**Palm-sized camera quadcopter: product brief**

**Who and why**
- Beginners and families who want to fly indoors or in a calm garden and see live pictures on a phone.
- We make toys and small electronics and sell through our own channels. We want 50,000 a year, built on our own lines.

**What it must do**
- Hover by itself indoors, holding place and height.
- Fly for 0.11 h on a charge, from a 3.7 V battery, drawing no more than 19 W in hover.
- Lift 1.5 times its loaded weight, to the end of the flight.
- Carry a 5 g accessory under the belly.
- Send live video 40 m. The user can aim the camera 10° up or down by hand.
- Let a child change the battery without tools, and never the wrong way round.

**Limits**
- Inside a 175 mm square with propellers turning; 65 mm high.
- 80 g ready to fly, without accessory.
- 0 to 40 °C, dry to damp air, no rain.

**Rough handling**
- 20 N on one foot in a hard landing.
- 30 N from a thumb on the camera.
- 35 N from a charging plug.

**Must fit**
- USB Micro-B charging leads, 5 V and 1 A.
- Our accessories' plug: 2 × 3 ways at 1.27 mm pitch.
- Battery enclosure: flammability to UL 94 V-0.

**Cost**
- 20 euros at the factory gate, boxed.

**Shop and suppliers**
- Die casting, stamping, a toolroom with milling and turning, plastics moulding, printing for prototypes, die cutting, circuit-board assembly, welding and painting. The trade supplies motors, cells, radio and camera modules, springs and fasteners.

The designer's answer:

**What 80 grams has to lift**

The pieces come to about 73 g ready to fly without guards, so each of four rotors carries 18.3 gf in hover. With the accessory the craft weighs 78 g, and 1.5 times that asks 29 gf a rotor. On a nearly empty cell I estimate 31 gf, too close to call met before lift is measured and the guards are weighed. The hard cases on the ground are 20 N on one foot, 30 N on the camera and 35 N on the charging socket. All three are far above any flight load, so handling sizes the structure.

**Rotors: lift and motor torque decide**

| Choice | Taken | Alternative | Why it loses |
|---|---|---|---|
| Motor | Brushed coreless, direct drive | Brushless | Needs a three-phase controller with six switches per motor; brushed needs one switch and a diode. The 20 euro aim decides. |
| Propeller | 70 mm | 80 mm, which the 175 mm square would allow | Hover torque grows with diameter: 1.27 × 80/70 = 1.45 mN·m, over the motor's rated 1.4 |
| | | 55 mm | Same blade scaled down gives about 25 gf at 3.7 V, or 1.3 times the loaded weight |
| Battery place | Middle, slid in from the tail | Under the belly | Covers the accessory socket and the sensor that must see the floor |
| Frame | One moulding | Two screwed halves | Splits the battery bay and lets the rotor axes move against each other |

The motor is an 8.5 × 20 mm type of 9,000 rpm/V, which gives 1.06 mN·m an ampere. I estimate hover at 13,400 rpm and 1.2 A, so 1.27 mN·m. Full throttle at 3.7 V is 18,700 rpm and 2.4 A: 18,700/9,000 + 2.4 × 0.67 Ω = 3.7 V. The torque is then 2.5 mN·m and the lift about 36 gf. As lift goes with the square of the speed, 13,400 rpm gives 18.5 gf, enough for hover. At 3.3 V the speed falls by 7% and the lift to about 31 gf.

Motors stand on a 120 mm diagonal, 84.9 mm apart along each side. That leaves 15 mm between neighbouring propellers and about 2 mm between blades and canopy. The blades curve up 0.55 mm at their tips to keep that gap.

**Arms that stay out of the downwash**

Each arm is two upright webs, 2.3 and 1.8 mm thick, which meet the motor socket on a tangent. Seen from above they cover little of the propeller's disc, and together they form a triangle that holds the motor sideways. Windows lighten them, and a groove under the side web carries the motor leads.

For 20 N on a foot I let the side web work alone. At its tallest window, about 30 mm along the web from the motor's axis, the strips above and below lie about 12 mm apart and carry 20 × 30/12 = 50 N. The lower one keeps about 4.6 mm² beside the lead groove, so it sees some 11 MPa, before local bending. Damp glass-filled nylon bears about 100 MPa, but the local bending has to be worked out before the web can be called strong enough.

The motor presses between six crush ribs, 8.3 mm across their crests for the 8.5 mm can. It stands on the two posts of the leg, so pressing on a propeller loads the leg and not the ribs.

**A battery that fits one way**

A 600 mAh pouch cell of 23 × 7.3 × 40 mm sits in a slim case. Case and bay have the same draft, 0.55° a side, so the gap stays 0.15 mm over the whole length. The case's upper edges are bevelled by 1.8 mm and the bay's front corners are filled to match. An upturned pack therefore stops at least 8.9 mm short of home.

At full throttle motors and video take 4 × 2.4 + 0.3 = 9.9 A. One 6 A contact a pole is too little, so the connector has two for each pole and a fifth for the thermistor. Its five leaves push the pack back with about 5 N against a hook, which catches the pack's end by 0.6 mm.

The hook stands on a thumb tab moulded with the frame. Two strips, each 4.1 mm wide and about 0.95 mm thick, bend to free it. The tab meets a sill after 1.6 mm, when the hook has dropped about 1 mm and the strips are strained by about 1.2%. Releasing takes about 3 N damp and 5 N dry, by beam formula.

**Camera, radio and the view down**

The camera tilts on two 3 mm pins in open seats of the frame. An O-ring on each pin is squeezed by 15% and holds the aim. Ears on the camera's back stop it at 15° either way. A thumb's 30 N puts 15 N on each pin with a lever of 0.6 mm, which is about 3 MPa.

The WiFi module lies on the deck above the battery. Its 31 mm whip is a quarter wave at 2.44 GHz and leans back out of the canopy's fin. Flow sensor and barometer sit under the flight board for holding place and height. The charger is there too, over the belly vents.

**Pieces and how they are made**

At 50,000 a year every plastic piece earns a mould.

| Piece | Material | Process | What it asks of the shape |
|---|---|---|---|
| Frame with legs and clip | PA6-GF30 | Injection moulded, four slides | Draft on bay and bores; webs facing the slides |
| Canopy, belly cover | ABS | Injection moulded | Walls of about 1 mm, sunk screw wells |
| Propellers, two hands | PA6 | Injection moulded | Thin edges of 0.4 mm |
| Footpads | TPE | Injection moulded | Peg and pad in one |
| Light pipes, tail lens | PC | Injection moulded, polished | Gates away from the light |
| Camera shell and back | ABS | Injection moulded | Widest at the pivot, where the shell parts |
| Battery case, cap, board holder | PA6 V0 | Injection moulded | Tapered cup; weld joint; pins to stake |
| Foam pads | Foam | Die cut | Flat |
| Flight board, pack board | FR4 | Etched and reflowed | Four and two layers |

Motors, cell, modules, antenna, connectors, O-rings and fourteen 1.4 × 4 mm thread-forming screws are bought.

**Leads and ribbons**

Each motor's two leads run down beside the leg, along the pinched groove and over the belly's rim to a plug under the board. One ribbon joins camera and video module, with a bow for the tilt; another joins video module and flight board. The antenna's lead makes one turn inside the fin, so the canopy can be lifted before it is unplugged.

**Building and mending it**

1. Footpads, light pipes and motors go into the frame.
2. The populated flight board goes in from below with four screws. The motors are plugged in and the belly cover closes the room.
3. The video module and camera go in from above. The canopy hooks its chin under the camera, swings down and takes four screws.
4. The propellers are pressed on, and the finished pack slides in.

Four belly screws give access to the motor plugs, and four canopy screws to camera and radio.

**Check against the brief**

| Target | Verdict |
|---|---|
| 50,000 a year | Processes suit it; line rate to be tested |
| 175 mm square, 65 mm high | Height met: 57 mm at the antenna's tip. Square to be checked with guards: 155 mm without them |
| 80 g | To be checked with guards: 73 g without them, by estimate |
| 0.11 h, 19 W | To be tested. If the cell gave all of the motors' current, motors, video and logic would take 4 × 1.2 + 0.3 + 0.06 = 5.16 A, or 19.1 W, which is 0.1 W over. So the motors are switched at 200 kHz, and their current runs on through Schottky diodes between pulses. With 2.3 V on the motor and 0.4 V on the diode, the switch is on for (2.3 + 0.4)/(3.7 + 0.4) = 66% of the time and the cell gives 0.79 A a motor. That makes 4 × 0.79 + 0.36 = 3.5 A, or 13 W, and 0.17 h from a full 600 mAh, without guards. It asks a winding of at least 2 µH, to be measured: in the 1.7 µs between pulses its current then falls by 1.7 × 2.7/2 = 2.3 A, and stops only at twice 1.2 A |
| 1.5 times loaded weight | To be tested: without guards 1.8 at 3.7 V, 1.6 at 3.3 V |
| 5 g accessory | To be tested in flight with guards on; counted in the lift |
| Hover by itself | To be tested |
| Video at 40 m | To be tested |
| Camera 10° each way | Met: 15°; hold of the O-rings to be tested |
| Battery by hand, one way only | One way met; clip life and force to be tested |
| 20 N on a foot, 30 N on the camera | To be tested: the sum for the arm leaves out local bending beside its window |
| 35 N on the charging plug | To be tested |
| Micro-B at 5 V and 1 A, 2 × 3 plug | Met: the charging socket is rated 1.8 A, and the accessory socket has 2 × 3 ways at 1.27 mm |
| V-0 enclosure | To be tested: the grade must hold its rating at the 0.65 mm wall |
| 0 to 40 °C, damp | To be tested: nylon softens as it takes up water, which loosens motor grip and clip |
| 20 euros | Not costed; brushed motors and the one-piece frame serve it |

**Weak spots**

- The rib behind the charging socket would see about 35 MPa if it took the plug's push alone. That is close to what ABS bears, so the board's screws and pins must share it. How much they take is still to be worked out; if too little, the rib must be thicker than its 1.1 mm.
- The flight board has no dampers, which saves parts but passes vibration to its sensors. This stays open until it is measured in hover; if it spoils the hold of place or height, the board must get dampers.
- Brushes wear, and the cheap drive depends on them. Their life isn't known yet: the motor's maker must state it, and a run to wear-out must confirm it before release.
- The propellers' thin edges turn in the open, where they can cut a child's fingers or hurt an eye. Safety for children is missed here: guards round all four must be part of every craft; their size and weight have to be worked out before release, as the weight costs lift and hover power. With the accessory, hover reaches the motors' rated torque at 80 g (1.27 × 80/73 = 1.4 mN·m), so guards of more than 2 g in all call for motors of higher rated torque or as much weight saved elsewhere. Above 4.7 g the lift at 3.3 V falls short as well, as it carries 4 × 31/1.5 = 82.7 g. The model still lacks the guards and the stronger motors or weight savings they call for.

design.py (build123d, millimetres) builds the pieces and their assembly, and ends with product, the parts list, where each made piece names the folder of its shop programs. Its other words: bodies: what moves as one, the first standing still; joins: how the copies of a body hold; joints: a tree, each at 0 in the pose drawn; after: joints that move first; holds_by: the pair that keeps a setting, or hand, or load; stops: copies that meet at the end of a range; cables: drawn only; order: each copy with the way it comes from, and how far; show: about six seconds of the product at work; comes_out: pulls right out; limbs: a latch, tab or flap that bends as part of its piece; yearly: how many are made in a year; spec: the ratings, loads, sizes and flows of such a product; turn: leaves its place by turning; drives: what moves each axis; tools: tool points with their payload; balances: it walks, flies, swims or balances. Part 1 of 2:

FILE: design.py
"""Palm-sized camera quadcopter, without propeller guards. Nose toward +y, tail toward -y, feet on z = 0."""

from functools import cache
from math import cos, hypot, radians, sin, sqrt, tan

from build123d import *


# An outline is a list of corners (a, b) or (a, b, radius); a symmetric one is given by its half.

# ---- Layout
DIAGONAL = 120
MOTOR_XY = DIAGONAL / 2 / sqrt(2)
DRAFT = 1
CORE_DRAFT = 0.6
FAR = 70  # reach of a cutting body

# ---- Arms: two upright webs that meet the motor socket on a tangent
SIDE_ANGLE, SIDE_WEB = 40.2, 2.3
END_ANGLE, END_WEB = 26.5, 1.8
ARM_ANGLE = (SIDE_ANGLE + END_ANGLE) / 2
WEB_OFFSET = 5.7  # outer faces from the motor axis
DROOP = 0.2
UNDERSIDE_Z, END_TOP_Z = 21.4, 28.8  # where the drooping faces would meet x = 0
SIDE_TOP_Z, SIDE_FALL = 46.2, 0.615
EDGE_R = 0.35
WINDOW_OUTSIDE = [(16.4, 20.3, 0.7), (22.4, 30.8, 1.5), (41, 19.5, 1.4), (41, 15.4, 1.4)]  # x, z
WINDOW_INSIDE = [(19.1, 21.0, 0.7), (23.9, 27.2, 1.5), (34.9, 20.5, 1.2), (34.9, 17.7, 1.2)]
SLOT_OUTSIDE, SLOT_INSIDE = (13.6, 35.4, 4.2), (16.3, 33.6, 3.4)  # x from, x to, height
SLOT_Z, SLOT_LAND = 25.1, 0.7
GROOVE_W, GROOVE_H = 1.0, 1.8  # for the motor leads
PINCH_AT, PINCH_GAP, PINCH_D = (5, 15, 25), 0.5, 1.2  # ribs along the groove that grip the leads

# ---- Motor sockets and legs; u runs outward along the arm, v across it
SOCKET_R, SOCKET_TOP, SOCKET_FALL = 5.85, 24.8, 0.17
BORE_R, LEAD_BORE_R, MOTOR_Z = 4.7, 4.35, 16.5
RIBS, RIB_ANGLE, RIB_GRIP = 6, 60, 0.1  # the 8.5 mm can crushes their sharp crests, and goes into the conditioned frame with about 100 N
PAD_H, PAD_L, PAD_W = 1.2, 7, 3.9
LEG_OUT, LEG_OUT_LEAN, LEG_OUT_R = 4.3, 7.5, 7.5
LEG_IN, LEG_IN_LEAN, LEG_IN_R = 3.6, 5.6, 5
LEG_HALF, LEG_FLARE = 2.3, 0.036
LEG_WINDOW = [(-1.5, 4.1), (1.6, 4.1), (2.7, 17), (-2.8, 17)]  # u, z
FLUTE_Z, FLUTE_R, FLUTE_DEPTH = (16, 22.2), 2.6, 0.55
PEG_L, PEG_W, PEG_H, PEG_GRIP = 4.4, 2.0, 2.2, 0.12

# ---- Body of the frame
WAIST, TAIL_Y = 15.3, -30.9
NOSE = [(8, 35.2, 4), (0, 36.8, 30)]
ROOT_CORNERS = (15.05, 18.55)  # x at which the root wall meets the end web and the side web
KEEL = [(0, 16.1), (6, 16.1, 6)]  # x, z: the rim dips at nose and tail
KEEL_X = 12.2
CROWN = [(0, 39.2), (14, 38.7, 1.2), (15.6, 36.6, 5)]  # x, z: the rails beside the canopy
ARCH = [(0, 40.1, 45), (15.5, 36.6)]  # x, z: the bridge over the battery
SHOULDER = [(0, 46.2), (31, 28.3), (33.2, 25)]  # y, z
REAR_SHOULDER = [(-20.6, 34.3, 1), (-22.2, 28.4, 2), (-28, 24.6)]
TAIL_R, TAIL_CENTRE = 37, 9.6  # the tail's arc in plan
TAIL_BOX = [(0, -29, TAIL_R), (14.3, -25, 1.2), (15.2, -17.5), (13.5, -11)]
FLOOR_Z, DECK_Z, DECK_END = 23.6, 36.1, 23.2
DECK = [(12.7, 14), (12.7, 17.6), (12.1, 19.9), (11.1, 20.7), (11.1, DECK_END)]
TRAY = [(5.2, -23.6), (5.6, -25.7), (12.5, -24.1, 1), (12.2, -12), (12.2, 18)]
DECK_VENT_X = 12  # here the deck opens into the flank windows, so that air passes the video module
DECK_WINDOW = [(5.4, -17, 2), (5.4, -9.5, 1), (DECK_VENT_X, -9.5, 1.5), (DECK_VENT_X, 6.5, 1.5), (5.4, 6.5, 1), (5.4, 13, 2)]
RIBBON_GAP = (6, 19.5)
FLANK = [(11.7, 35.2, 2), (17.4, 31.4, 1.2), (12.6, 24.6, 1.5), (7, 26.4)]  # y, z of the sunken flank
FLANK_DEPTH = 1.1
FLANK_WINDOW = [(10.4, FLANK[0][1], 1), (10.4, 27.6, 1)]
LUG = [(15, 8.2), (17.3, 5.4, 1)]
LUG_TOP, LUG_SLOT_X, LUG_SLOT_Y, LUG_SLOT_TOP = 21.8, (14.35, 16.2), 5.2, 26.8
REAR_POCKET = [(14.2, -14.2), (17.2, -16.7), (15.4, -24), (14.2, -24)]
FRONT_POCKET = [(14.2, 14.2), (17.2, 16.7), (13.6, 31.4), (10.4, 31.4), (10.4, 29), (11.1, 28), (11.1, 23.8), (12.5, 23.8), (12.5, 21.3), (14.2, 21.3)]
ROOT_FILL = [(15.6, 13), (18.5, 15), (17.6, 16.9)]  # this corner of the belly room stays solid over the leads, and backs the side web's window
SHOULDER_SLOT = [(14.8, 20.1, 0.2), (16, 21.2, 0.2), (17, 17.5, 0.2), (15.7, 16.4, 0.2)]
REAR_NOTCH, REAR_NOTCH_Z = [(15.6, -21.4), (14.8, -25.3), (17.2, -27.4), (18.6, -20.7)], 24.6  # in the rear shoulder; it vents the pocket
NOSE_SEAT_Y, NOSE_SEAT_Z, NOSE_LEDGE = 32.4, 19.9, (32, 27)
NOSE_SEAT = [(11.15, NOSE_SEAT_Y), (10.9, 33.4), (11.2, 33.9), (9.6, 38.4)]  # it takes the canopy's cheeks
USB_PORT = [(4.2, 17.5, 0.4), (4.2, 19.5, 0.3), (3.2, 20.6, 0.3)]  # x, z; round a USB Micro-B receptacle

# ---- Battery bay, clip and pack
BAY_Z, BAY_W, BAY_H, BAY_END = 29.7, 26.2, 10.4, 20.3  # the section holds at BAY_MOUTH
BAY_MOUTH, BAY_DRAFT, BAY_PLAY = -27, 0.55, 0.15
BEVEL, BEVEL_Y = 1.8, 11  # on the pack's upper edges; from this y the bay's corners are filled, and stop an upturned pack
CONTACT_ROOM, CONTACT_GAP = 10, (8.2, 16.2)
KEY = [(4.4, 34), (4.4, 34.9), (3.3, 36.1, 0.4)]  # x, z
KEY_Y = -24.7
CLIP_ROOT, CLIP_TIP, CLIP_HALF, CLIP_SLIT, CLIP_GAP_Z = -17.5, -35.7, 7.9, 0.9, 21.7
HOOK_HALF, HOOK_Y, HOOK_L, HOOK_Z = 3.7, -27.2, 1.7, 25.3
CLIP_SWELL, CLIP_PRESS = 0.3, 6.7  # of the tab below the floor; degrees that a thumb bends it
PACK_REAR, PACK_SEAM, PACK_FRONT, PACK_WALL = -27, -23.7, 19.9, 0.65
SPIGOT_PILOT, SPIGOT_WELD, SPIGOT_WALL = 0.5, 1, 0.45  # a pilot, then the depth of the shear joint
SPIGOT_PLAY, SPIGOT_GRIP = 0.03, 0.2  # of the pilot; of the shear joint, which the weld melts away
CELL_W, CELL_H, CELL_L, CELL_R = 23, 7.3, 40, 1.8  # the case leaves 0.7 on its width and a tenth on its thickness
CELL_TAB_X, CELL_TAB_W, CELL_TAB_T, CELL_TAB_FOLD = 9, 2, 0.15, 2.7
BEAD_D, BEAD_L, BEAD_Y = 1, 2.5, -16  # the thermistor, on the cell's edge over the charger
BEAD_LANDS = [(-8.4, -2), (-9.8, -1.4)]  # of its leads on the pack board
PACK_BOARD_W, PACK_BOARD_H, PACK_BOARD_CORNER, BOARD_T = 22.4, 7, 0.7, 0.8
STAND_OFF = 0.45  # of the pack board from the case's front wall, for the solder on the tabs
HOLDER_T, HOLDER_SEAT, HOLDER_PLAY, HOLDER_RIB = 0.6, 1.3, 0.15, 0.8
STAKE_AT, STAKE_D, STAKE_HOLE, STAKE_HEAD, STAKE_BOSS = (9.4, 1.6), 1.2, 1.3, (2.4, 0.5), 3.6  # x, and z over the pack's middle
CONNECTOR_W, CONNECTOR_T, CONNECTOR_H, CONNECTOR_FOOT = 15.6, 2.6, 10.6, 1.1
BACKING_X, BACKING_T, BACKING_TOP = 6.3, 1, 31  # ribs of the frame that take the connector's push
CONTACTS, CONTACT_PITCH, CONTACT_W, CONTACT_T, CONTACT_R, CONTACT_Y = 5, 3, 1.6, 0.2, 0.6, 22
CONTACT_LEAN, CONTACT_TIP, CONTACT_PIN_W, CONTACT_PIN_L = 42, 1.8, 0.8, 1.4
CONTACT_Z, CONTACT_WINDOW = 29.2, (2.2, 4)
FOAM_W, FOAM_T, FOAM_R, FOAM_SQUEEZE = 6, 3, 1, 1  # open-cell polyurethane

# ---- Screws: 1.4 mm, thread-forming
SCREW_D, SCREW_L, HEAD_D, HEAD_H = 1.4, 4, 2.7, 1.16
PILOT_D, CLEAR_D, BOSS_D, WELL_D, WELL_FLOOR = 1.1, 1.6, 3.3, 3.2, 0.9
CANOPY_SCREWS = [(x, y) for x in (-8.6, 8.6) for y in (-21, 21)]
BELLY_SCREWS = [(x, y) for x in (-10.5, 10.5) for y in (-26.5, 21)]
CANOPY_SEAT_Z, BELLY_SEAT_Z = 39.3, 19.3

# ---- Belly cover; rows are y, then x and z of the strip's edge, the knee and the rim
BELLY = [(6.5, -29.9, 6), (13.3, -32.6, 0.8), (17.6, -15.2, 0.8), (14.3, -12.2, 3), (14.3, 12.2, 3), (17.6, 15.2, 0.8), (13.6, 32.6, 0.6), (10.8, 32.4, 3), (7.4, 34.1, 4), (0, 35.5, 28)]
BELLY_ROWS = [
    (-34, 5.6, 16.25, 7.8, 16.6, 12.6, 18.7),
    (-30.5, 5.6, 16.25, 8.2, 16.5, 13, 18.7),
    (-26.5, 7.3, 16.45, 13.2, 16.5, 14.9, 18.4),
    (-16, 7.3, 16.45, 16, 16.5, 17.6, 17.6),
    (-10, 7.3, 16.45, 11, 17.2, 14.5, 18.5),
    (10, 7.3, 16.45, 11, 17.2, 14.5, 18.5),
    (16, 7.3, 16.45, 16, 16.5, 17.6, 17.6),
    (27, 7.3, 16.45, 13.2, 16.5, 15, 18.4),
    (32.5, 5.6, 16.3, 8.6, 16.5, 13, 18.7),
    (37, 5.6, 16.25, 7.8, 16.6, 12.6, 18.7),
]
BELLY_Z, BELLY_WALL, BELLY_PLAY = 16.2, 1.1, 0.1
VENT_X, VENT_LAND_Z, VENT_FLARE = 2.75, 16.55, 32
LEAD_RELIEF_Z = 18.3
USB_STOP_W, USB_STOP_T, USB_STOP_Z = 7, 1.1, 19.6  # a rib behind the charging socket, against the plug's push
VENT_FIELDS = [(-16, 4, 3, 1.5), (7.1, 3.45, 5, 1.25)]  # first y, pitch, rows, side of the diamonds
PORT_Y, PORT_MOUTH, PORT_THROAT = 0.45, (6.9, 5.9), (5, 3.8)
TAIL_LIGHT_Y, TAIL_LIGHT_W, TAIL_LIGHT_L, LENS_SEAT_Z, LENS_T, LENS_RIM = -21.1, 7.2, 2.6, 17.7, 1, 0.8
FLOW_Y, FLOW_CONE, FLOW_Z, FLOW_D, FLOW_LENS_D = 28.9, (7.4, 4.4), 15.6, 3.6, 3.1

# ---- Canopy; rows are y, the skirt's x, x and z of the shoulder and of the crease, z of the crown. Its shoulders keep about 2 mm from the blades
CANOPY_ROWS = [
    (-29, 13, 9.6, 37.8, 5.6, 40, 41.5),
    (-25, 14.4, 11.6, 37.9, 7.6, 40.7, 42.2),
    (-22, 14.9, 12.6, 38.4, 9.8, 41.3, 42.5),
    (-17.5, 15.2, 13.3, 39, 10.6, 41.8, 42.7),
    (-11, 13.5, 13.2, 39, 10.6, 41.9, 42.9),
    (0, 13.4, 13.2, 39, 10.6, 42, 43),
    (10, 13.4, 13.2, 38.9, 10.6, 41.9, 42.9),
    (17.5, 14.6, 13.9, 37, 10.6, 41.1, 42.5),
    (24, 13, 12.6, 34.3, 10, 39.3, 41.6),
    (31, 11.1, 10.9, 31.5, 9.4, 37.6, 40.1),
    (35, 10.1, 9.9, 30, 9.2, 35.6, 37.7),
    (39, 9.1, 8.9, 28, 8.6, 32.2, 33.2),
]
SKIRT_Z = [(-29, 36), (-17.5, 36), (-11, 37), (10, 37), (17.5, 34.6), (24, 30), (31, 20), (35, 18), (39, 18)]  # y, z
CANOPY_WALL, CANOPY_PLAY = 1.0, 0.1
CROWN_WALL = [(-29, 1.5), (-22, 1.85), (0, 1.95), (12, 1.75), (27, 0.9), (39, 1)]  # y, times the wall
NOSE_ROWS = [(15, 36, 1.7), (23, 36.9, 1.5), (28, 38.1, 1.2), (31.5, 38.8, 1), (34, 38.4, 0.9), (37, 37, 0.9), (43, 36.5, 0.9)]  # z, y in the middle, set-back at x = 10
NOSE_ROOM = [(15, 35.45, 1.9), (43, 35.1, 1.9)]
CHEEK_X, CHEEK_R, TAIL_CORNER_R = 8.3, 2.6, 2  # where the nose turns into the cheeks
TAIL_PROFILE = [(37, 35), (36.8, 39.4, 1), (33.4, 43.2)]  # radius, z
TAIL_NOTCH = [(1.6, 38.5), (1.2, 40, 0.8)]  # x, z: in the rim, for a fingernail
CHANNEL = [(-29, 41.2), (-18, 42, 60), (10, 42.1, 60), (22, 42.2)]  # y, z of its floor
CHANNEL_SIDE = [(5.2, 41), (8.2, 44)]  # x, z
SPINE_ROWS = [(-19, 6.4, 2, 53.2), (-11.4, 6.4, 2.1, 52.2), (-8, 6.4, 2.2, 51.3), (-3.5, 6.4, 2.5, 49.6), (4, 6.1, 3.3, 46.7), (12, 5.8, 4.1, 44.1), (19, 5.5, 4.8, 42.3), (23, 5.4, 5, 41.3)]  # y, half width at the foot and the ridge, z of the ridge
SPINE_FOOT_Z, SPINE_HEEL, SPINE_PEAK, SPINE_KNEE = 40.5, (3.1, -18.1), (2.1, -11.4, 52.2), (6.4, -3)
WELL_REACH = 1.5
CAMERA_OPENING, BROW_Y, CHIN_Z = 7.6, 31.2, 22.8
SADDLE, SADDLE_Y = (-15, -8.2, 45.8), -10.3  # y from, y to, z of its underside
ANTENNA_ANGLE, SLEEVE_END, SLEEVE_D, SLEEVE_L, WHIP_D, WHIP_L = 17, (-23.1, 52.3), 3, 16, 0.8, 31  # the whip is a quarter wave at 2.44 GHz

# ---- Camera; its rows are y from the pivot, half width, half height, corner radius
PIVOT_Y, PIVOT_Z, TILT = 30.5, 30.8, 15
CAMERA_ROWS = [(-3.6, 7.2, 6.9, 2.2), (-1.8, 7.26, 7.3, 3), (0, 7.3, 7.5, 3.6), (3, 7.24, 6.95, 3.4), (6.3, 7.1, 6.2, 2.8), (9.9, 5.1, 5.1, 2.8)]
CAMERA_ROOM = [(-3.6, 6), (2.5, 5.8), (7, 3.65), (8.6, 3.6)]  # y, half side
BEZEL, BEZEL_DEPTH, LENS_D = 7.8, 0.3, 4.6
PIN_D, PIN_PLAY, PIN_SHOULDER, PIN_LIP_D, PIN_END = 3, 0.1, 8.2, 2.1, 9.7
RING_D, RING_CORD, RING_X = 1.5, 1, 8.75  # the O-ring, squeezed 15% in the pin's seat
BACK_T, EAR_H, EAR_END, RIBBON_SLOT = 1, 3, 8.9, (6, 1.2)
SENSOR_Y, SENSOR_W, SENSOR_PLAY = 3.4, 8.4, 0.3  # the module is glued into the shell, and the back's posts stop short of it
CHEEK = [(7.5, 27.7), (9.4, 27.7), (9.4, 32.2), (8.8, 33.1), (7.5, 33.1)]
CHEEK_TOP, CANOPY_RIB = 31.8, 1.1

# ---- Front light pipes; s runs forward along the shoulder
PIPE_AT, PIPE_ANGLE, PIPE_T, PIPE_L, PIPE_HEAD = (14.05, 26.3), 14, 1.8, 8.8, 1.0
PIPE_FOOT, PIPE_FOOT_Z, PIPE_PLAY, PIPE_END_PLAY = (-0.4, 2.2), 22.1, 0.06, 0.1

# ---- Propellers; blade rows are radius, leading edge, trailing edge, blade angle, thickness
HUB_D, HUB_Z, HUB_H, BLADE_Z = 4.6, 37.3, 6.4, 2.8
SHAFT_PLAY, SHAFT_GRIP, GRIP_L = 0.03, 0.06, 2  # the bore guides the 1 mm motor shaft, and three flats at its end grip it with about 35 N
BLADE_ROWS = [
    (1, 1.6, -1.7, 38, 1.3),
    (5, 2.6, -3, 31, 1.1),
    (12, 3.6, -4.4, 24, 0.95),
    (19, 3.9, -4.8, 18.5, 0.9),
    (26, 3.5, -4.3, 15, 0.85),
    (31, 2.7, -3.5, 12.5, 0.8),
    (35.2, 1.6, -2.4, 11, 0.75),
]
PROP_R, TIP_R, BLADE_EDGE, CAMBER = 34.8, 1.6, 0.4, 0.03
TIP_RISE = 0.55  # the blades curve up toward their tips, away from the canopy

# ---- Coreless motor 8520
CAN_D, CAN_L, CAN_WALL, SHAFT_D, SHAFT_OUT = 8.5, 20, 0.4, 1, 5.3
TUBE_D, BUSH_D, BUSH_L, MAGNET_D, MAGNET_Z = 2.8, 2, 1.6, 6.2, (6.5, 18.5)
WINDING_D, WINDING_Z, COMMUTATOR_D, END_CAP_T = (6.5, 7.4), (4.2, 18.3), 1.8, 1
WASHER_T, END_PLAY = 0.2, 0.1  # the thrust washer, which the propeller draws up against the lower bush
LEAD_D = 0.6

# ---- Flight board and what stands on it
BOARD_Z = 20.3
BOARD = [(7.3, -29.5, 0.5), (7.3, -23.3, 1), (13.6, -23.3, 1), (13.6, -12.5), (12.7, -11.5), (12.7, 11.5), (13.6, 12.5), (13.6, 17.9, 1), (8, 17.9, 1), (8, 24.1, 1), (14.5, 24.1, 0.5), (14.5, 27.6), (13.6, 30.5, 0.5), (5, 33, 1)]
BOARD_SCREWS = [(side * x, y) for x, y in ((11.3, -20.6), (9.4, 26.4)) for side in (-1, 1)]
BOARD_PINS = [(side * 9.6, 8.5) for side in (-1, 1)]
USB_Y, USB_L, BAROMETER_Y, LINK_Y, LAMP_AT, TAIL_LAMP_X = -29.9, 5, 14, 29.5, (13.5, 26.8), 1.6
MOTOR_SOCKET_AT, MOTOR_SOCKET_H, CONTACT_HOLE = (8.2, 14.6), 1.55, 1.1
PLUG, PLUG_GRIP = [(-1.6, -1.6), (1.7, -1.6), (1.7, 1.6), (-1, 1.6), (-1.6, 1)], 0.02  # one corner is its key

# ---- Video module
VIDEO_W, VIDEO_L, VIDEO_Z = 19, 32, 38.2
VIDEO_SCREWS, VIDEO_PINS = [(-7.4, -12), (7.4, 9)], [(7.4, -12), (-7.4, 9)]
COAX_AT, CAMERA_RIBBON_X, LINK_RIBBON_X = (0, 3), 3, -4

SUB, CUT = Mode.SUBTRACT, Mode.INTERSECT
ON_BASE = (Align.CENTER, Align.CENTER, Align.MIN)
ON_TOP = (Align.CENTER, Align.CENTER, Align.MAX)


# ---------------------------------------------------------------- sketches and simple bodies


def outline(corners):
    """A sketch through the corners, rounded where they give a radius."""
    with BuildSketch() as sketch:
        Polygon(*[c[:2] for c in corners], align=None)
        for c in corners:
            if len(c) > 2:
                fillet(sketch.vertices().sort_by_distance((c[0], c[1], 0))[0], c[2])
    return sketch.sketch


def mirrored(half):
    """The whole outline from its half."""
    return [*half, *[(-c[0], *c[1:]) for c in reversed(half) if c[0]]]


def rectangle(a0, a1, b0, b1, r=0):
    return [(a, b, r) if r else (a, b) for a, b in ((a0, b0), (a1, b0), (a1, b1), (a0, b1))]


def grown(corners, by):
    """An outline moved outward, with the same radii."""
    moved = []
    if sum(p[0] * q[1] - p[1] * q[0] for p, q in zip(corners, [*corners[1:], corners[0]])) < 0:
        by = -by
    for before, c, after in zip([corners[-1], *corners], corners, [*corners[1:], corners[0]]):
        n, m = (Vector(q[1] - p[1], p[0] - q[0]).normalized() for p, q in ((before, c), (c, after)))
        shift = (n + m) * (by / (1 + n.dot(m)))
        moved.append((c[0] + shift.X, c[1] + shift.Y, *c[2:]))
    return moved


def prism(axis, corners, start, end, taper=0):
    """An outline extruded along x (corners are y, z), y (x, z) or z (x, y); with taper it narrows toward the end."""
    way = 1 if end > start else -1
    plane, flip = {"x": (Plane((start, 0, 0), (0, 1, 0), (way, 0, 0)), way), "y": (Plane((0, start, 0), (1, 0, 0), (0, way, 0)), -way), "z": (Plane((0, 0, start), (1, 0, 0), (0, 0, way)), way)}[axis]
    with BuildPart() as body:
        extrude(outline([(c[0], flip * c[1], *c[2:]) for c in corners]), abs(end - start), dir=(0, 0, 1))
        if taper:
            draft(body.faces().sort_by(Axis.Z)[1:-1], Plane.XY, taper)
    return plane * body.part


def turned(corners):
    """An outline (radius, z) revolved about z."""
    with BuildPart() as body:
        with BuildSketch(Plane.XZ):
            add(outline(corners))
        revolve(axis=Axis.Z)
    return body.part


def post(d, start, end, taper=DRAFT):
    """A round boss or core pin along z, d across at its end and wider toward its start."""
    return turned([(0, start), (d / 2 + abs(end - start) * tan(radians(taper)), start), (d / 2, end), (0, end)])


def at_each(places, body):
    return [Pos(*place) * body for place in places]


def both_sides(*bodies):
    return [b for body in bodies for b in (body, body.mirror(Plane.YZ))]


def four_arms(*bodies):
    return [b for body in both_sides(*bodies) for b in (body, body.mirror(Plane.XZ))]


def between(rows, t):
    """The row at t on smooth curves that pass through the given rows and never overshoot them."""
    k = max(i for i in range(len(rows) - 1) if i == 0 or rows[i][0] <= t)
    h = rows[k + 1][0] - rows[k][0]
    f = (t - rows[k][0]) / h

    def slope(i, j):
        p, q = ((rows[n + 1][j] - rows[n][j]) / (rows[n + 1][0] - rows[n][0]) for n in (max(i - 1, 0), min(i, len(rows) - 2)))
        return 2 * p * q / (p + q) if p * q > 0 else 0

    return (t, *((1 - f) ** 2 * ((1 + 2 * f) * rows[k][j] + f * h * slope(k, j)) + f * f * ((3 - 2 * f) * rows[k + 1][j] + (f - 1) * h * slope(k + 1, j)) for j in range(1, len(rows[0]))))


def evenly(rows, count):
    return [between(rows, rows[0][0] + (rows[-1][0] - rows[0][0]) * k / (count - 1)) for k in range(count)]


def across(y):
    """The plane x, z at y."""
    return Plane.XZ.offset(-y)


# ---------------------------------------------------------------- frame

ARM = Pos(MOTOR_XY, MOTOR_XY) * Rot(0, 0, ARM_ANGLE)  # u, v of the front right arm


def side_web(x, depth=0):
    """The point in plan at x that lies depth behind the side web's outer face."""
    return x, MOTOR_XY + (x - MOTOR_XY) * tan(radians(SIDE_ANGLE)) - (WEB_OFFSET - depth) / cos(radians(SIDE_ANGLE))


def end_web(x, depth=0):
    return x, MOTOR_XY + (x - MOTOR_XY) * tan(radians(END_ANGLE)) + (WEB_OFFSET - depth) / cos(radians(END_ANGLE))


def underside(x):
    return UNDERSIDE_Z - DROOP * x


def shoulder(y):
    (y0, z0), (y1, z1) = SHOULDER[:2]
    return z0 + (z1 - z0) * (y - y0) / (y1 - y0)


def front_and_rear(corners):
    """From the front half of a side, that side from tail to nose."""
    return [*[(c[0], -c[1], *c[2:]) for c in reversed(corners)], *corners]


def below_frame(lift=0):
    """All that lies under the frame's drooping underside."""
    half = [(FAR, -10), (FAR, underside(FAR)), (KEEL_X, underside(KEEL_X), 5), *reversed(KEEL[1:])]
    return Pos(0, 0, lift) * prism("y", mirrored(half), -FAR, FAR)


def under_crown():
    """All that lies under the arched top of the body and the falling tops of the side webs."""
    return prism("y", mirrored([(FAR, 0), (FAR, SIDE_TOP_Z - SIDE_FALL * FAR), *reversed(CROWN[1:])]), -FAR, FAR)


def under_arch():
    return prism("y", mirrored([(ARCH[-1][0], 0), *reversed(ARCH)]), -FAR, 0)


def under_shoulder(drop=0):
    """All that lies under the slopes on which the arm roots fall to nose and tail, sunk by drop."""
    slopes = [(y + drop if y < 0 else y, z - drop, *r) for y, z, *r in (*reversed(REAR_SHOULDER), *SHOULDER)]
    return prism("x", [(-50, 0), (-50, 15), (slopes[0][0] - 1, 15), *slopes, (slopes[-1][0] + 3, 15), (50, 15), (50, 0)], -FAR, FAR)


def truss():
    """Body and webs as one block, with the four open triangles."""
    tangent = MOTOR_XY - WEB_OFFSET * sin(radians(END_ANGLE)), MOTOR_XY + WEB_OFFSET * sin(radians(SIDE_ANGLE))
    side = front_and_rear([(*side_web(WAIST), 5), side_web(tangent[1] - 1), end_web(tangent[0] - 1)])
    tail_x = MOTOR_XY - (end_web(MOTOR_XY)[1] + TAIL_Y) / tan(radians(END_ANGLE))
    plan = mirrored([(tail_x, TAIL_Y, 5), *side, (*end_web(11.5), 3), *NOSE])
    triangle = [(*end_web(ROOT_CORNERS[0], END_WEB), 1.3), (*side_web(ROOT_CORNERS[1], SIDE_WEB), 1.2), side_web(tangent[1] - 4, SIDE_WEB), end_web(tangent[0] + 0.5, END_WEB)]
    with BuildPart() as tops:
        add(under_crown())
        add(under_shoulder() + four_arms(prism("z", [side_web(ROOT_CORNERS[1], -1), side_web(50, -1), side_web(50, SIDE_WEB + 0.6), side_web(ROOT_CORNERS[1] + 0.6, SIDE_WEB + 0.6)], 0, 40)), mode=CUT)
        add(prism("y", mirrored([(FAR, 0), (FAR, END_TOP_Z - DROOP * FAR), (0, END_TOP_Z)]), -FAR, FAR))
    with BuildPart() as block:
        add(prism("z", plan, 5, 45))
        add(four_arms(prism("z", grown(triangle, 20 * tan(radians(CORE_DRAFT))), 40, 5, CORE_DRAFT)), mode=SUB)
        add(below_frame(), mode=SUB)
        add(tops.part, mode=CUT)
        walls = [edge for face in block.faces() if abs(face.normal_at().Z) < 0.05 for edge in face.edges()]
        fillet([edge for face in block.faces() if face.normal_at().Z < -0.1 for edge in face.edges() if edge in walls], EDGE_R)
        x = 27
        crests = [(*end_web(x, depth), END_TOP_Z - DROOP * x) for depth in (0, END_WEB)]
        for px, py, pz in [*crests, *[(px, -py, pz) for px, py, pz in crests], (*side_web(x), SIDE_TOP_Z - SIDE_FALL * x)]:
            for point in ((px, py, pz), (-px, py, pz)):
                fillet(min(block.edges().filter_by(GeomType.LINE), key=lambda edge: edge.distance_to(point)), EDGE_R)
    return block.part


def leg_half(z):
    return LEG_HALF + LEG_FLARE * (z - PAD_H)


def leg_out(z):
    return LEG_OUT + (z - PAD_H) * tan(radians(LEG_OUT_LEAN))


def leg_sides():
    top = SOCKET_TOP + 3
    return prism("x", mirrored([(LEG_HALF, PAD_H), (leg_half(top), top)]), -10, 10)


def leg():
    """The tapered loop under a socket; its outer post runs up the socket as a fluted rib."""
    outer = Pos(LEG_OUT, 0, PAD_H) * Rot(0, LEG_OUT_LEAN, 0)
    inner = Pos(-LEG_IN, 0, PAD_H) * Rot(0, -LEG_IN_LEAN, 0)
    with BuildPart() as body:
        add(leg_sides())
        add(outer * Pos(-LEG_OUT_R, 0) * Rot(0, 0, 180) * post(2 * LEG_OUT_R, -5, 35, 0), mode=CUT)
        add(inner * prism("z", [(0, -LEG_IN_R, LEG_IN_R - 0.01), (20, -LEG_IN_R), (20, LEG_IN_R), (0, LEG_IN_R, LEG_IN_R - 0.01)], -5, 35), mode=CUT)
        add(prism("y", rectangle(-10, 0, MOTOR_Z, 30), -5, 5), mode=SUB)
        fillet([e for e in body.edges() if e.length > 14 and abs(e.center().Y) > 2], 0.5)
        add(prism("y", LEG_WINDOW, -5, 5), mode=SUB)
        low, high = (z - PAD_H for z in FLUTE_Z)
        add(outer * Pos(FLUTE_R - FLUTE_DEPTH, 0) * turned([(0, low - FLUTE_R), (FLUTE_R, low - FLUTE_R, FLUTE_R - 0.3), (FLUTE_R, high + FLUTE_R, FLUTE_R - 0.3), (0, high + FLUTE_R)]), mode=SUB)
    return body.part


def barrel():
    """The socket's outside: round inboard, drawn out to the leg's rib outboard."""
    sections = []
    for z in (10, SOCKET_TOP + 3):
        r = SOCKET_R - (z - 14) * tan(radians(CORE_DRAFT))
        start, end = Vector(r * cos(radians(66)), r * sin(radians(66))), Vector(leg_out(z) - 0.8, leg_half(z) - 0.3)
        bulge = (start + end) / 2 + (start + end).normalized() * (0.4 if z < MOTOR_Z else 0.1)
        with BuildSketch(Plane.XY.offset(z)) as section:
            with BuildLine():
                ThreePointArc(start, (-r, 0), (start.X, -start.Y))
                flank = ThreePointArc(start, bulge, end)
                mirror(flank, Plane.XZ)
                Line(end, (end.X, -end.Y))
            make_face()
        sections.append(section.sketch.face())
    with BuildPart() as body:
        loft(sections, ruled=True)
    return body.part


def motor_bore():
    """The drafted bore between six straight crush ribs that grip the can, each with a lead-in."""
    crest, root = CAN_D / 2 - RIB_GRIP, BORE_R + 0.1
    half = (root - crest) * tan(radians(RIB_ANGLE / 2))
    with BuildPart() as rib:
        add(prism("z", [(crest, 0), (root, -half), (root, half)], MOTOR_Z - 1, SOCKET_TOP))
        add(prism("y", [(0, MOTOR_Z - 1), (root, MOTOR_Z - 1), (root, SOCKET_TOP - 0.8), (crest, SOCKET_TOP - 2), (0, SOCKET_TOP - 2)], -1, 1), mode=CUT)
    with BuildPart() as room:
        add(post(2 * BORE_R, SOCKET_TOP + 4, MOTOR_Z, CORE_DRAFT))
        with PolarLocations(0, RIBS, 30):
            add(rib.part, mode=SUB)
    return room.part


def lead_way():
    """From under the motor, past the leg and along the groove of the side web into the body."""
    middle = SIDE_WEB / 2
    near, far = (side_web(x, middle) for x in (15.5, MOTOR_XY + 1.5))
    with BuildPart() as groove:
        with Locations(Pos(*near) * Rot(0, 0, SIDE_ANGLE)):
            add(prism("z", rectangle(0, hypot(far[0] - near[0], far[1] - near[1]), -GROOVE_W / 2, GROOVE_W / 2), 8, 22))
            add(at_each([(s, side * (PINCH_GAP + PINCH_D) / 2) for s in PINCH_AT for side in (-1, 1)], post(PINCH_D, 7, 23, 0)), mode=SUB)
        add(below_frame(GROOVE_H), mode=CUT)
        add(ARM * prism("z", [(-2.6, -4.9), (0.4, -4.5), (0.4, -3), (-2.6, -3)], 8, MOTOR_Z - 0.5, CORE_DRAFT))
        add(ARM * post(2 * LEAD_BORE_R, 8, MOTOR_Z, CORE_DRAFT))
    return groove.part


def web_window(depths, profiles, web):
    """A window through a web, ruled between outlines (x, z) on upright planes and run out past both faces."""
    faces = []
    for depth, corners in zip(depths, profiles):
        origin, along = Vector(*web(0, depth)), (Vector(*web(1, depth)) - Vector(*web(0, depth))).normalized()
        faces.append(Plane(origin, along, along.cross(Vector(0, 0, 1))) * outline([(x / along.X, *rest) for x, *rest in corners]).face())
    with BuildPart() as window:
        loft(faces, ruled=True)
    return window.part


def slot_outline(x0, x1, height):
    return [(x, SLOT_Z - DROOP * x + side * height / 2, 0.38 * height) for x, side in ((x0, -1), (x1, -1), (x1, 1), (x0, 1))]


def web_windows():
    """The side web's flared window, and the end web's slot with its bevelled mouth."""
    mouth, throat = slot_outline(*SLOT_OUTSIDE), slot_outline(*SLOT_INSIDE)
    return [web_window((-0.05, SIDE_WEB + 0.2), (WINDOW_OUTSIDE, WINDOW_INSIDE), side_web), web_window((-0.05, END_WEB - SLOT_LAND, END_WEB + 0.2), (mouth, throat, throat), end_web)]


def bay_section(y, play=0):
    less = play + (y - BAY_MOUTH) * tan(radians(BAY_DRAFT))
    return rectangle(less - BAY_W / 2, BAY_W / 2 - less, BAY_Z - BAY_H / 2 + less, BAY_Z + BAY_H / 2 - less)


def pack_section(y, inset=0):
    """The case's outline at y, with its bevelled upper edges, moved in by inset."""
    (_, low), _, (x, high), _ = bay_section(y, BAY_PLAY)
    return grown(mirrored([(x, low), (x, high - BEVEL), (x - BEVEL, high)]), -inset)


def bay(start=-45):
    """The battery's way in, with the key's notch, the filled corners and the room for the connector."""
    (_, low), _, (_, high), _ = bay_section(BAY_END)
    with BuildPart() as room:
        add(prism("y", bay_section(start), start, BEVEL_Y, BAY_DRAFT))
        add(prism("y", pack_section(BEVEL_Y, -BAY_PLAY), BEVEL_Y, BAY_END, BAY_DRAFT))
        add(prism("y", rectangle(-CONTACT_ROOM, CONTACT_ROOM, low, high), BAY_END, DECK_END + 0.5, BAY_DRAFT))
        add(prism("y", mirrored(KEY), start, KEY_Y))
    return room.part


def belly_room():
    plan = grown(mirrored(BELLY), BELLY_PLAY + 0.02)
    fill = prism("z", ROOT_FILL, FLOOR_Z + 0.3, 17, CORE_DRAFT) - below_frame(GROOVE_H)
    return prism("z", plan, 17, FLOOR_Z, CORE_DRAFT) + prism("z", plan, 17, 14) - four_arms(fill)


def cored_from_below():
    """Pockets that keep the arm roots thin, and the slits that free the battery clip."""
    with BuildPart() as pockets:
        add(both_sides(*[prism("z", corners, FLOOR_Z - 1, 33.6, CORE_DRAFT) for corners in (REAR_POCKET, FRONT_POCKET)]))
        add(under_shoulder(1.4), mode=CUT)
    slits = both_sides(prism("z", rectangle(CLIP_HALF, CLIP_HALF + CLIP_SLIT, TAIL_Y + 0.7, CLIP_ROOT), FLOOR_Z - 1, HOOK_Z - 0.4))
    middle = [(HOOK_HALF + 0.1, HOOK_Y), (HOOK_HALF + 0.1, CONTACT_GAP[1]), CONTACT_GAP, (CONTACT_GAP[0], DECK_END + 0.2)]
    return [*pockets.solids(), *slits, prism("z", mirrored(middle), FLOOR_Z - 1, HOOK_Z + 0.05)]


def lug_slot(top):
    return prism("z", rectangle(*LUG_SLOT_X, -LUG_SLOT_Y, LUG_SLOT_Y), 16, top, CORE_DRAFT)


def clip_gap():
    half = CLIP_HALF + CLIP_SLIT
    return prism("y", rectangle(-half, half, CLIP_GAP_Z, BAY_Z), -45, TAIL_Y + 1.4)


def clip():
    """The thumb tab behind the bay, and the ramped hook that catches the pack."""
    top = [bay_section(y)[0][1] for y in (CLIP_TIP, HOOK_Y)]
    with BuildPart() as body:
        add(prism("x", [(HOOK_Y, FLOOR_Z), (HOOK_Y, top[1]), (CLIP_TIP - 1, top[0] - tan(radians(BAY_DRAFT))), (CLIP_TIP - 1, FLOOR_Z), (CLIP_TIP + 2.5, FLOOR_Z - CLIP_SWELL, 8), (TAIL_Y + 1, FLOOR_Z - CLIP_SWELL), (TAIL_Y + 1.4, FLOOR_Z)], -10, 10))
        add(prism("z", mirrored([(0, CLIP_TIP, 60), (CLIP_HALF - 0.1, CLIP_TIP + 0.6, 2), (CLIP_HALF, TAIL_Y + 0.7), (CLIP_HALF, HOOK_Y)]), 20, 30), mode=CUT)
        add(prism("x", [(HOOK_Y, FLOOR_Z + 0.3), (HOOK_Y, HOOK_Z), (HOOK_Y - 0.3, HOOK_Z), (HOOK_Y - HOOK_L, top[1] - 0.05), (HOOK_Y - HOOK_L, FLOOR_Z + 0.3)], -HOOK_HALF, HOOK_HALF))
    return body.part


def pipe_place(side=1):
    """x across the light pipe, y along it."""
    return Pos(side * PIPE_AT[0], PIPE_AT[1]) * Rot(0, 0, side * PIPE_ANGLE)


def pipe_outline(play=0):
    """s, z of the light pipe's seat; with play at each end, of the pipe."""
    top = lambda s: shoulder(PIPE_AT[1] + s * cos(radians(PIPE_ANGLE))) + 0.1
    end = PIPE_L / 2 - play
    neck = end - 0.8
    return [(-end, top(-end)), (-end, top(-end) - PIPE_HEAD), (-neck, top(-neck) - PIPE_HEAD), (-neck, top(-neck) - 2.5), (PIPE_FOOT[0] + play, PIPE_FOOT_Z), (PIPE_FOOT[1] - play, PIPE_FOOT_Z), (neck, top(neck) - 2), (neck, top(neck) - PIPE_HEAD), (end, top(end) - PIPE_HEAD), (end, top(end))]


def ear_stop():
    """How far above or below the pivot the camera's ears come at full tilt."""
    return (BACK_T - CAMERA_ROWS[0][0]) * sin(radians(TILT)) + EAR_H / 2 * cos(radians(TILT))


def nose_seat():
    return prism("z", mirrored(NOSE_SEAT), 34, NOSE_SEAT_Z, CORE_DRAFT)


def open_seat(r):
    """y, z: a half-round seat for the camera's pivot, open upward with a lead-in."""
    return [(PIVOT_Y - r - 0.4, CHEEK_TOP + 0.1), (PIVOT_Y - r, CHEEK_TOP - 0.4), (PIVOT_Y - r, PIVOT_Z - r, r - 0.01), (PIVOT_Y + r, PIVOT_Z - r, r - 0.01), (PIVOT_Y + r, CHEEK_TOP - 0.4), (PIVOT_Y + r + 0.2, CHEEK_TOP + 0.1)]


@cache
def make_frame():
    with BuildPart() as socket:
        add(ARM * barrel())
        add(below_frame(-0.05), mode=SUB)
    with BuildPart() as tail_box:
        add(prism("z", mirrored(TAIL_BOX), FLOOR_Z, 40, CORE_DRAFT))
        add(under_arch(), mode=CUT)
    with BuildPart() as flank:
        add(prism("x", mirrored(FLANK), WAIST - FLANK_DEPTH, 30))
        add(prism("z", [(0, -30), *front_and_rear([(*side_web(WAIST - FLANK_DEPTH, FLANK_DEPTH), 6), side_web(30, FLANK_DEPTH)]), (0, 30)], 20, 40), mode=SUB)
    with BuildPart() as lug:
        add(prism("z", front_and_rear(LUG), 16, LUG_TOP))
        add(below_frame(), mode=SUB)

    with BuildPart() as frame:
        # webs, body and sockets
        add(truss())
        add([tail_box.part, prism("z", mirrored(DECK), 30, DECK_Z, DRAFT), *both_sides(lug.part)])
        add(four_arms(*web_windows()), mode=SUB)
        add(four_arms(socket.part))
        add(four_arms(lead_way()), mode=SUB)
        add(four_arms(ARM * leg()))
        rim = [(x, SOCKET_TOP - SOCKET_FALL * (x - MOTOR_XY)) for x in (MOTOR_XY - 6.2, MOTOR_XY + 9)]
        add(four_arms(prism("y", [*rim, (rim[1][0], 35), (rim[0][0], 35)], MOTOR_XY - 6.2, MOTOR_XY + 9)), mode=SUB)
        add(four_arms(ARM * motor_bore(), ARM * prism("z", rectangle(-PEG_L / 2, PEG_L / 2, -PEG_W / 2, PEG_W / 2, 0.8), PAD_H, PAD_H + PEG_H + 0.1)), mode=SUB)
        # rooms for board, battery and video module
        add(belly_room(), mode=SUB)
        add(both_sides(prism("z", rectangle(LUG_SLOT_X[0] - 1.1, LUG_SLOT_X[0] + 0.3, -LUG_SLOT_Y - 1, LUG_SLOT_Y + 1), FLOOR_Z, 19.8, CORE_DRAFT)))
        add([bay(), clip_gap(), prism("y", mirrored(USB_PORT), TAIL_Y - 2, TAIL_Y + 2)], mode=SUB)
        add(cored_from_below(), mode=SUB)
        add(clip())
        add(prism("z", mirrored(TRAY), 41, DECK_Z, DRAFT), mode=SUB)
        add([prism("z", mirrored(DECK_WINDOW), 34, 37), prism("z", rectangle(-RIBBON_GAP[0], RIBBON_GAP[0], RIBBON_GAP[1], 26, 1), 34, 37)], mode=SUB)
        # flanks and shoulders
        add(both_sides(flank.part, prism("x", mirrored(FLANK_WINDOW), DECK_VENT_X, WAIST)), mode=SUB)
        add(both_sides(lug_slot(LUG_SLOT_TOP), prism("z", SHOULDER_SLOT, 38, 31), prism("z", REAR_NOTCH, 36, REAR_NOTCH_Z, CORE_DRAFT)), mode=SUB)
        add(both_sides(pipe_place() * prism("x", [(-PIPE_L / 2, 36), *pipe_outline()[1:-1], (PIPE_L / 2, 36)], -PIPE_T / 2 - PIPE_PLAY, PIPE_T / 2 + PIPE_PLAY)), mode=SUB)
        # nose with the camera's cheeks
        add(nose_seat(), mode=SUB)
        add(both_sides(prism("z", CHEEK, FLOOR_Z, CHEEK_TOP, CORE_DRAFT)))
        add(prism("z", rectangle(-CHEEK[0][0] - 0.2, CHEEK[0][0] + 0.2, DECK_END - 0.1, CHEEK[-1][1] + 1), 38, FLOOR_Z - 1, CORE_DRAFT), mode=SUB)
        add(prism("z", rectangle(-EAR_END - 0.4, EAR_END + 0.4, DECK_END + 0.2, CHEEK[0][1] + 0.1), 34, PIVOT_Z - ear_stop(), DRAFT), mode=SUB)
        add(both_sides(prism("x", open_seat(PIN_D / 2 + PIN_PLAY), 7, 10)), mode=SUB)
        # ribs behind the battery connector, bosses, pins and pilot holes
        backing = BAY_END + CONNECTOR_T + 0.03
        add(both_sides(prism("z", rectangle(BACKING_X, CONTACT_ROOM + 0.2, backing, backing + BACKING_T), FLOOR_Z, BACKING_TOP, CORE_DRAFT)))
        add(at_each(CANOPY_SCREWS, post(BOSS_D, DECK_Z - 0.3, CANOPY_SEAT_Z - WELL_FLOOR)))
        add(at_each(BELLY_SCREWS, post(BOSS_D - 0.1, FLOOR_Z + 0.3, BELLY_SEAT_Z + WELL_FLOOR)))
        add(at_each(VIDEO_SCREWS + VIDEO_PINS, post(BOSS_D, DECK_Z - 0.3, VIDEO_Z)))
        add(at_each(VIDEO_PINS, post(SCREW_D, VIDEO_Z, VIDEO_Z + BOARD_T)))
        add(at_each(BOARD_SCREWS + BOARD_PINS, post(BOSS_D - 0.1, FLOOR_Z + 0.3, BOARD_Z + BOARD_T)))
        add(at_each(BOARD_PINS, turned([(0, FLOOR_Z), (SCREW_D / 2, FLOOR_Z), (SCREW_D / 2, BOARD_Z - 0.5), (SCREW_D / 2 - 0.3, BOARD_Z - 0.8), (0, BOARD_Z - 0.8)])))
        add(at_each(BOARD_SCREWS, post(PILOT_D, BOARD_Z, BOARD_Z + SCREW_L + 0.6, 0)), mode=SUB)
        add(at_each(CANOPY_SCREWS + VIDEO_SCREWS, post(PILOT_D, 40, 34, 0)), mode=SUB)
        add(at_each(BELLY_SCREWS, post(PILOT_D, BELLY_SEAT_Z, BELLY_SEAT_Z + SCREW_L + 0.6, 0)), mode=SUB)
    return frame.part


def make_footpad():
    with BuildPart() as pad:
        with BuildSketch():
            SlotOverall(PAD_L, PAD_W + 1.6)
            Rectangle(PAD_L + 1, PAD_W, mode=CUT)
        extrude(amount=PAD_H)
        fillet(pad.edges().group_by(Axis.Z)[0], 0.25)
        add(prism("z", grown(rectangle(-PEG_L / 2, PEG_L / 2, -PEG_W / 2, PEG_W / 2, 0.8), PEG_GRIP), PAD_H, PAD_H + PEG_H))
        chamfer(pad.edges().group_by(Axis.Z)[-1], 0.3)
    return pad.part


def make_light_pipe():
    with BuildPart() as pipe:
        with BuildSketch(Plane.YZ):
            add(outline(pipe_outline(PIPE_END_PLAY)))
        extrude(amount=PIPE_T / 2, both=True)
    return pipe.part


# ---------------------------------------------------------------- belly cover


def above_belly(lift=0):
    """All that lies above the belly's outer surface, raised by lift."""
    sections = []
    for y, *sizes in evenly(BELLY_ROWS, 36):
        strip, knee, rim = ((x, z + lift) for x, z in zip(sizes[::2], sizes[1::2]))
        with BuildSketch(across(y)) as section:
            with BuildLine():
                side = [Bezier(strip, knee, rim, (19.5, rim[1] + 0.3)), Line((19.5, rim[1] + 0.3), (19.5, 26 + lift))]
                mirror(side, Plane.YZ)
                ThreePointArc(strip, (0, BELLY_Z + lift), (-strip[0], strip[1]))
                Line((19.5, 26 + lift), (-19.5, 26 + lift))
            make_face()
        sections.append(section.sketch.face())
    with BuildPart() as body:
        loft(sections)
    return body.part


def belly_wells():
    r = WELL_D / 2
    return at_each(BELLY_SCREWS, turned([(0, 15), (r + 1.9, 15), (r + 0.03, 16.9), (r, BELLY_SEAT_Z), (0, BELLY_SEAT_Z)]))

@cache
def make_belly_cover():
    with BuildPart() as cover:
        add(prism("z", mirrored(BELLY), 15, 22))
        add(above_belly(), mode=CUT)
        add(above_belly(BELLY_WALL), mode=SUB)
        inside = BELLY_Z + BELLY_WALL - 0.1
        r, top = WELL_D / 2 + WELL_FLOOR, BELLY_SEAT_Z + WELL_FLOOR
        add(at_each(BELLY_SCREWS, turned([(0, inside + 0.3), (r + 0.04, inside + 0.3), (r, top - 0.5), (r - 0.5, top), (0, top)])))
        add(at_each(BOARD_PINS, post(BOSS_D + 0.6, inside + 0.3, BOARD_Z)))
        add(at_each(BOARD_PINS, post(CLEAR_D + 0.3, BOARD_Z + 0.5, BOARD_Z - 1.7)), mode=SUB)
        stop = USB_Y + USB_L + 0.05
        add(prism("z", rectangle(-USB_STOP_W / 2, USB_STOP_W / 2, stop, stop + USB_STOP_T), inside, USB_STOP_Z, DRAFT))
        add([*belly_wells(), *at_each(BELLY_SCREWS, post(CLEAR_D, 18, 21, 0))], mode=SUB)
        # cone of the flow window
        with Locations((0, FLOW_Y, FLOW_Z)):
            Cone(FLOW_CONE[1] / 2, FLOW_CONE[0] / 2 + 0.4, 1, align=ON_BASE)
            Cylinder(FLOW_D / 2, 6, mode=SUB)
        # tail light and accessory port
        with Locations((0, TAIL_LIGHT_Y, LENS_SEAT_Z)):
            Box(TAIL_LIGHT_W + 2 * LENS_RIM, TAIL_LIGHT_L + 2 * LENS_RIM, 0.8, align=ON_TOP)
        with BuildSketch(Plane.XY.offset(15)):
            with Locations((0, TAIL_LIGHT_Y)):
                RectangleRounded(TAIL_LIGHT_W, TAIL_LIGHT_L, 0.5)
        extrude(amount=4, mode=SUB)
        for z, size in ((BELLY_Z - 0.05, PORT_MOUTH), (inside - 0.2, PORT_THROAT), (inside + 1, PORT_THROAT)):
            with BuildSketch(Plane.XY.offset(z)):
                with Locations((0, PORT_Y)):
                    RectangleRounded(*size, 0.3)
        loft(ruled=True, mode=SUB)
        # diamond vents in staggered rows, flared inside
        for first, pitch, rows, side in VENT_FIELDS:
            diamond = rectangle(-side / 2, side / 2, -side / 2, side / 2, 0.35)
            vent = Rot(0, 0, 45) * (prism("z", diamond, 15, VENT_LAND_Z) + prism("z", diamond, VENT_LAND_Z, inside + 0.4, -VENT_FLARE))
            add(at_each([(x, first + pitch * (row + (0 if x else 0.5))) for row in range(rows) for x in (-VENT_X, 0, VENT_X)], vent), mode=SUB)
        # reliefs where the motor leads come in over the rim
        add(four_arms(Pos(*side_web(BELLY[2][0], SIDE_WEB / 2)) * Rot(0, 0, SIDE_ANGLE) * prism("z", rectangle(-2.5, 1, -0.6, 0.6), LEAD_RELIEF_Z, 21)), mode=SUB)
    return cover.part


def make_tail_lens():
    with BuildPart() as lens:
        with BuildSketch():
            RectangleRounded(TAIL_LIGHT_W + 2 * LENS_RIM, TAIL_LIGHT_L + 2 * LENS_RIM, 0.5)
        extrude(amount=LENS_T)
        with BuildSketch():
            RectangleRounded(TAIL_LIGHT_W - 0.1, TAIL_LIGHT_L - 0.1, 0.45)
        extrude(amount=-LENS_T)
        chamfer(lens.edges().group_by(Axis.Z)[0], 0.2)
    return lens.part


# ---------------------------------------------------------------- canopy

ANTENNA = Pos(0, *SLEEVE_END) * Rot(90 - ANTENNA_ANGLE, 0, 0)  # z runs out along the whip


def before_nose(rows, corner_r):
    """All that lies ahead of the canopy's bowed front, which curves back into the cheeks."""
    with BuildPart() as body:
        for z, y, setback in rows:
            with BuildSketch(Plane.XY.offset(z)):
                with BuildLine():
                    side = y - setback * (CHEEK_X / 10) ** 2
                    bow = ThreePointArc((-CHEEK_X, side), (0, y), (CHEEK_X, side))
                    corner = JernArc(bow @ 1, bow % 1, corner_r, -42)
                    run_out = corner @ 1 + (corner % 1) * 6
                    flank = Polyline(corner @ 1, run_out, (run_out.X, 45))
                    mirror([corner, flank], Plane.YZ)
                    Line(flank @ 1, (-run_out.X, 45))
                make_face()
        loft()
    return body.part


def canopy_body(wall=0):
    """The canopy down to below its seat; with wall, the room inside it."""
    sections = []
    for y, skirt, sx, sz, cx, cz, crown in evenly(CANOPY_ROWS, 25):
        foot = (skirt - wall, between(SKIRT_Z, y)[1] - wall)
        side, crease = Vector(sx - wall, sz - 0.45 * wall), Vector(cx - 0.75 * wall, cz - wall)
        swell = (side + crease) / 2 + Vector(crease.Y - side.Y, side.X - crease.X) * 0.03
        with BuildSketch(across(y)) as section:
            with BuildLine():
                half = [Line(foot, side), ThreePointArc(side, swell, crease)]
                mirror(half, Plane.YZ)
                ThreePointArc(crease, (0, crown - between(CROWN_WALL, y)[1] * wall), (-crease.X, crease.Y))
                Line(foot, (-foot[0], foot[1]))
            make_face()
        sections.append(section.sketch.face())
    with BuildPart() as body:
        loft(sections)
        add(before_nose(NOSE_ROOM if wall else evenly(NOSE_ROWS, 12), CHEEK_R - wall), mode=SUB)
        add(Pos(0, TAIL_CENTRE) * Rot(0, 0, 90) * turned([(0, 5), (TAIL_R + 0.5 - wall, 5), *[(r - 1.2 * wall, z - 0.5 * wall, *rest) for r, z, *rest in TAIL_PROFILE], (30, 47), (0, 47)]), mode=CUT)
    return body.part


def round_tail(shell, r):
    tail = [face for face in shell.faces() if face.center().Y < CANOPY_ROWS[2][0]]
    return shell.fillet(r, [e for face in tail for e in face.edges() if abs(e.center().X) > CANOPY_ROWS[1][2] and e.center().Z > SKIRT_Z[0][1] + 0.2])


def canopy_seat(lift=CANOPY_PLAY):
    """All that lies under the canopy's rim."""
    drop = NOSE_SEAT_Y + 0.35
    side = [(-40, 0), (-40, shoulder(40)), *SHOULDER[:2], NOSE_LEDGE, (drop - 0.1, NOSE_LEDGE[1]), (drop, NOSE_SEAT_Z), (45, NOSE_SEAT_Z), (45, 0)]
    with BuildPart() as body:
        add(prism("x", side, -30, 30))
        add(under_crown(), mode=CUT)
        add(under_arch() & prism("x", rectangle(-40, TAIL_BOX[-1][1], 0, 45), -30, 30))
    return Pos(0, 0, lift) * body.part


def spine(wall=0):
    """The fin that rises along the canopy and carries the antenna; with wall, the room inside it."""
    sections = []
    for y, foot, ridge, top in evenly(SPINE_ROWS[: -1 if wall else None], 12):
        sections.append(across(y) * outline(mirrored([(foot - wall, SPINE_FOOT_Z - wall), (ridge - 0.8 * wall, top - 1.15 * wall, 0.4)])).face())
    heel, knee, peak = Vector(*SPINE_HEEL, SPINE_FOOT_Z), Vector(*SPINE_KNEE, SPINE_FOOT_Z), Vector(SPINE_PEAK)
    quarter, back = (peak - heel).cross(knee - heel), (peak - heel).cross(Vector(1, 0, 0))
    with BuildPart() as fin:
        loft(sections)
        for side in (1, -1):
            split(bisect_by=Plane((side * heel.X, heel.Y, heel.Z), z_dir=(side * quarter.X, quarter.Y, quarter.Z)).offset(wall))
        split(bisect_by=Plane(heel, z_dir=back).offset(1.8 * wall))
    return fin.part


def canopy_wells():
    with BuildPart() as well:
        add(prism("z", rectangle(-WELL_D / 2 - 0.05, WELL_D / 2 + 0.05, -WELL_D / 2 - 0.05, WELL_D / 2 + WELL_REACH, 1.5), 44, CANOPY_SEAT_Z, CORE_DRAFT))
        add(prism("x", [(WELL_D / 2 - 0.1, CANOPY_SEAT_Z), (WELL_D / 2 + WELL_REACH, CANOPY_SEAT_Z + 0.9), (WELL_D / 2 + WELL_REACH, CANOPY_SEAT_Z)], -3, 3), mode=SUB)
    return at_each(CANOPY_SCREWS, well.part)


def antenna_seat():
    """Two half-round troughs for the sleeve: behind SADDLE_Y it is open upward, ahead of it downward."""
    r = SLEEVE_D / 2 + 0.03
    with BuildPart() as seat:
        for way, ys in ((1, (-30, SADDLE_Y)), (-1, (SADDLE_Y, SADDLE[1] + 0.5))):
            trough = ANTENNA * prism("z", mirrored([(r - 0.05, -way * r, r - 0.02), (r + 0.2, way * 5)]), 0, -SLEEVE_L - 3)
            add(trough & prism("x", rectangle(*ys, 40, 60), -5, 5))
    return seat.part


def tail_notch():
    tail = TAIL_CENTRE - TAIL_R
    return prism("y", mirrored(TAIL_NOTCH), tail - 1, tail + 3)


def camera_opening():
    plan = mirrored([(0, BROW_Y - 0.2, 40), (CAMERA_OPENING, BROW_Y + 0.4, 1.6), (CAMERA_OPENING + 0.15, 42)])
    with BuildPart() as opening:
        add(prism("z", plan, CHIN_Z - 1, 45))
        add(prism("y", rectangle(-CAMERA_OPENING - 0.2, CAMERA_OPENING + 0.2, CHIN_Z, 50, 2), 30, 43), mode=CUT)
    return opening.part


@cache
def make_canopy():
    with BuildPart() as fittings:
        boss = rectangle(-WELL_D / 2 - 0.8, WELL_D / 2 + 0.8, -WELL_D / 2 - 0.9, WELL_D / 2 + WELL_REACH + 0.9, 2.2)
        add(at_each(CANOPY_SCREWS, prism("z", boss, 43, CANOPY_SEAT_Z - WELL_FLOOR, DRAFT)))
        add(prism("z", rectangle(-4, 4, *SADDLE[:2]), 53, SADDLE[2], DRAFT))
        ear_y = PIVOT_Y + (CAMERA_ROWS[0][0] - BACK_T / 2) * cos(radians(TILT))
        for y, z in ((PIVOT_Y, PIVOT_Z + PIN_D / 2 + PIN_PLAY), (ear_y, PIVOT_Z + ear_stop())):
            add(both_sides(prism("z", rectangle(CAMERA_OPENING, 15, y - CANOPY_RIB / 2 - 0.1, y + CANOPY_RIB / 2 + 0.1), 42, z, CORE_DRAFT)))
    with BuildPart() as room:
        add(canopy_body(CANOPY_WALL))
        add(spine(CANOPY_WALL))
        add(fittings.part, mode=SUB)
    with BuildPart() as channel:
        add(prism("x", [*CHANNEL, (CHANNEL[-1][0], 45), (CHANNEL[0][0], 45)], -10, 10))
        add(prism("y", mirrored(CHANNEL_SIDE), -FAR, FAR), mode=CUT)
    with BuildPart() as canopy:
        add(round_tail(canopy_body(), TAIL_CORNER_R))
        add(channel.part, mode=SUB)
        add(spine())
        add(canopy_seat(), mode=SUB)
        add(room.part, mode=SUB)
        add([camera_opening(), tail_notch()], mode=SUB)
        add([*canopy_wells(), *at_each(CANOPY_SCREWS, post(CLEAR_D, 41, 38, 0))], mode=SUB)
        add(antenna_seat(), mode=SUB)
    return canopy.part


def make_antenna():
    """The plastic sleeve that stiffens the whip's lower half."""
    with BuildPart() as antenna:
        Cylinder(SLEEVE_D / 2, SLEEVE_L, align=ON_TOP)
        chamfer(antenna.edges().filter_by(GeomType.CIRCLE), 0.2)
        Cylinder(WHIP_D / 2, SLEEVE_L, align=ON_TOP, mode=SUB)
    return antenna.part
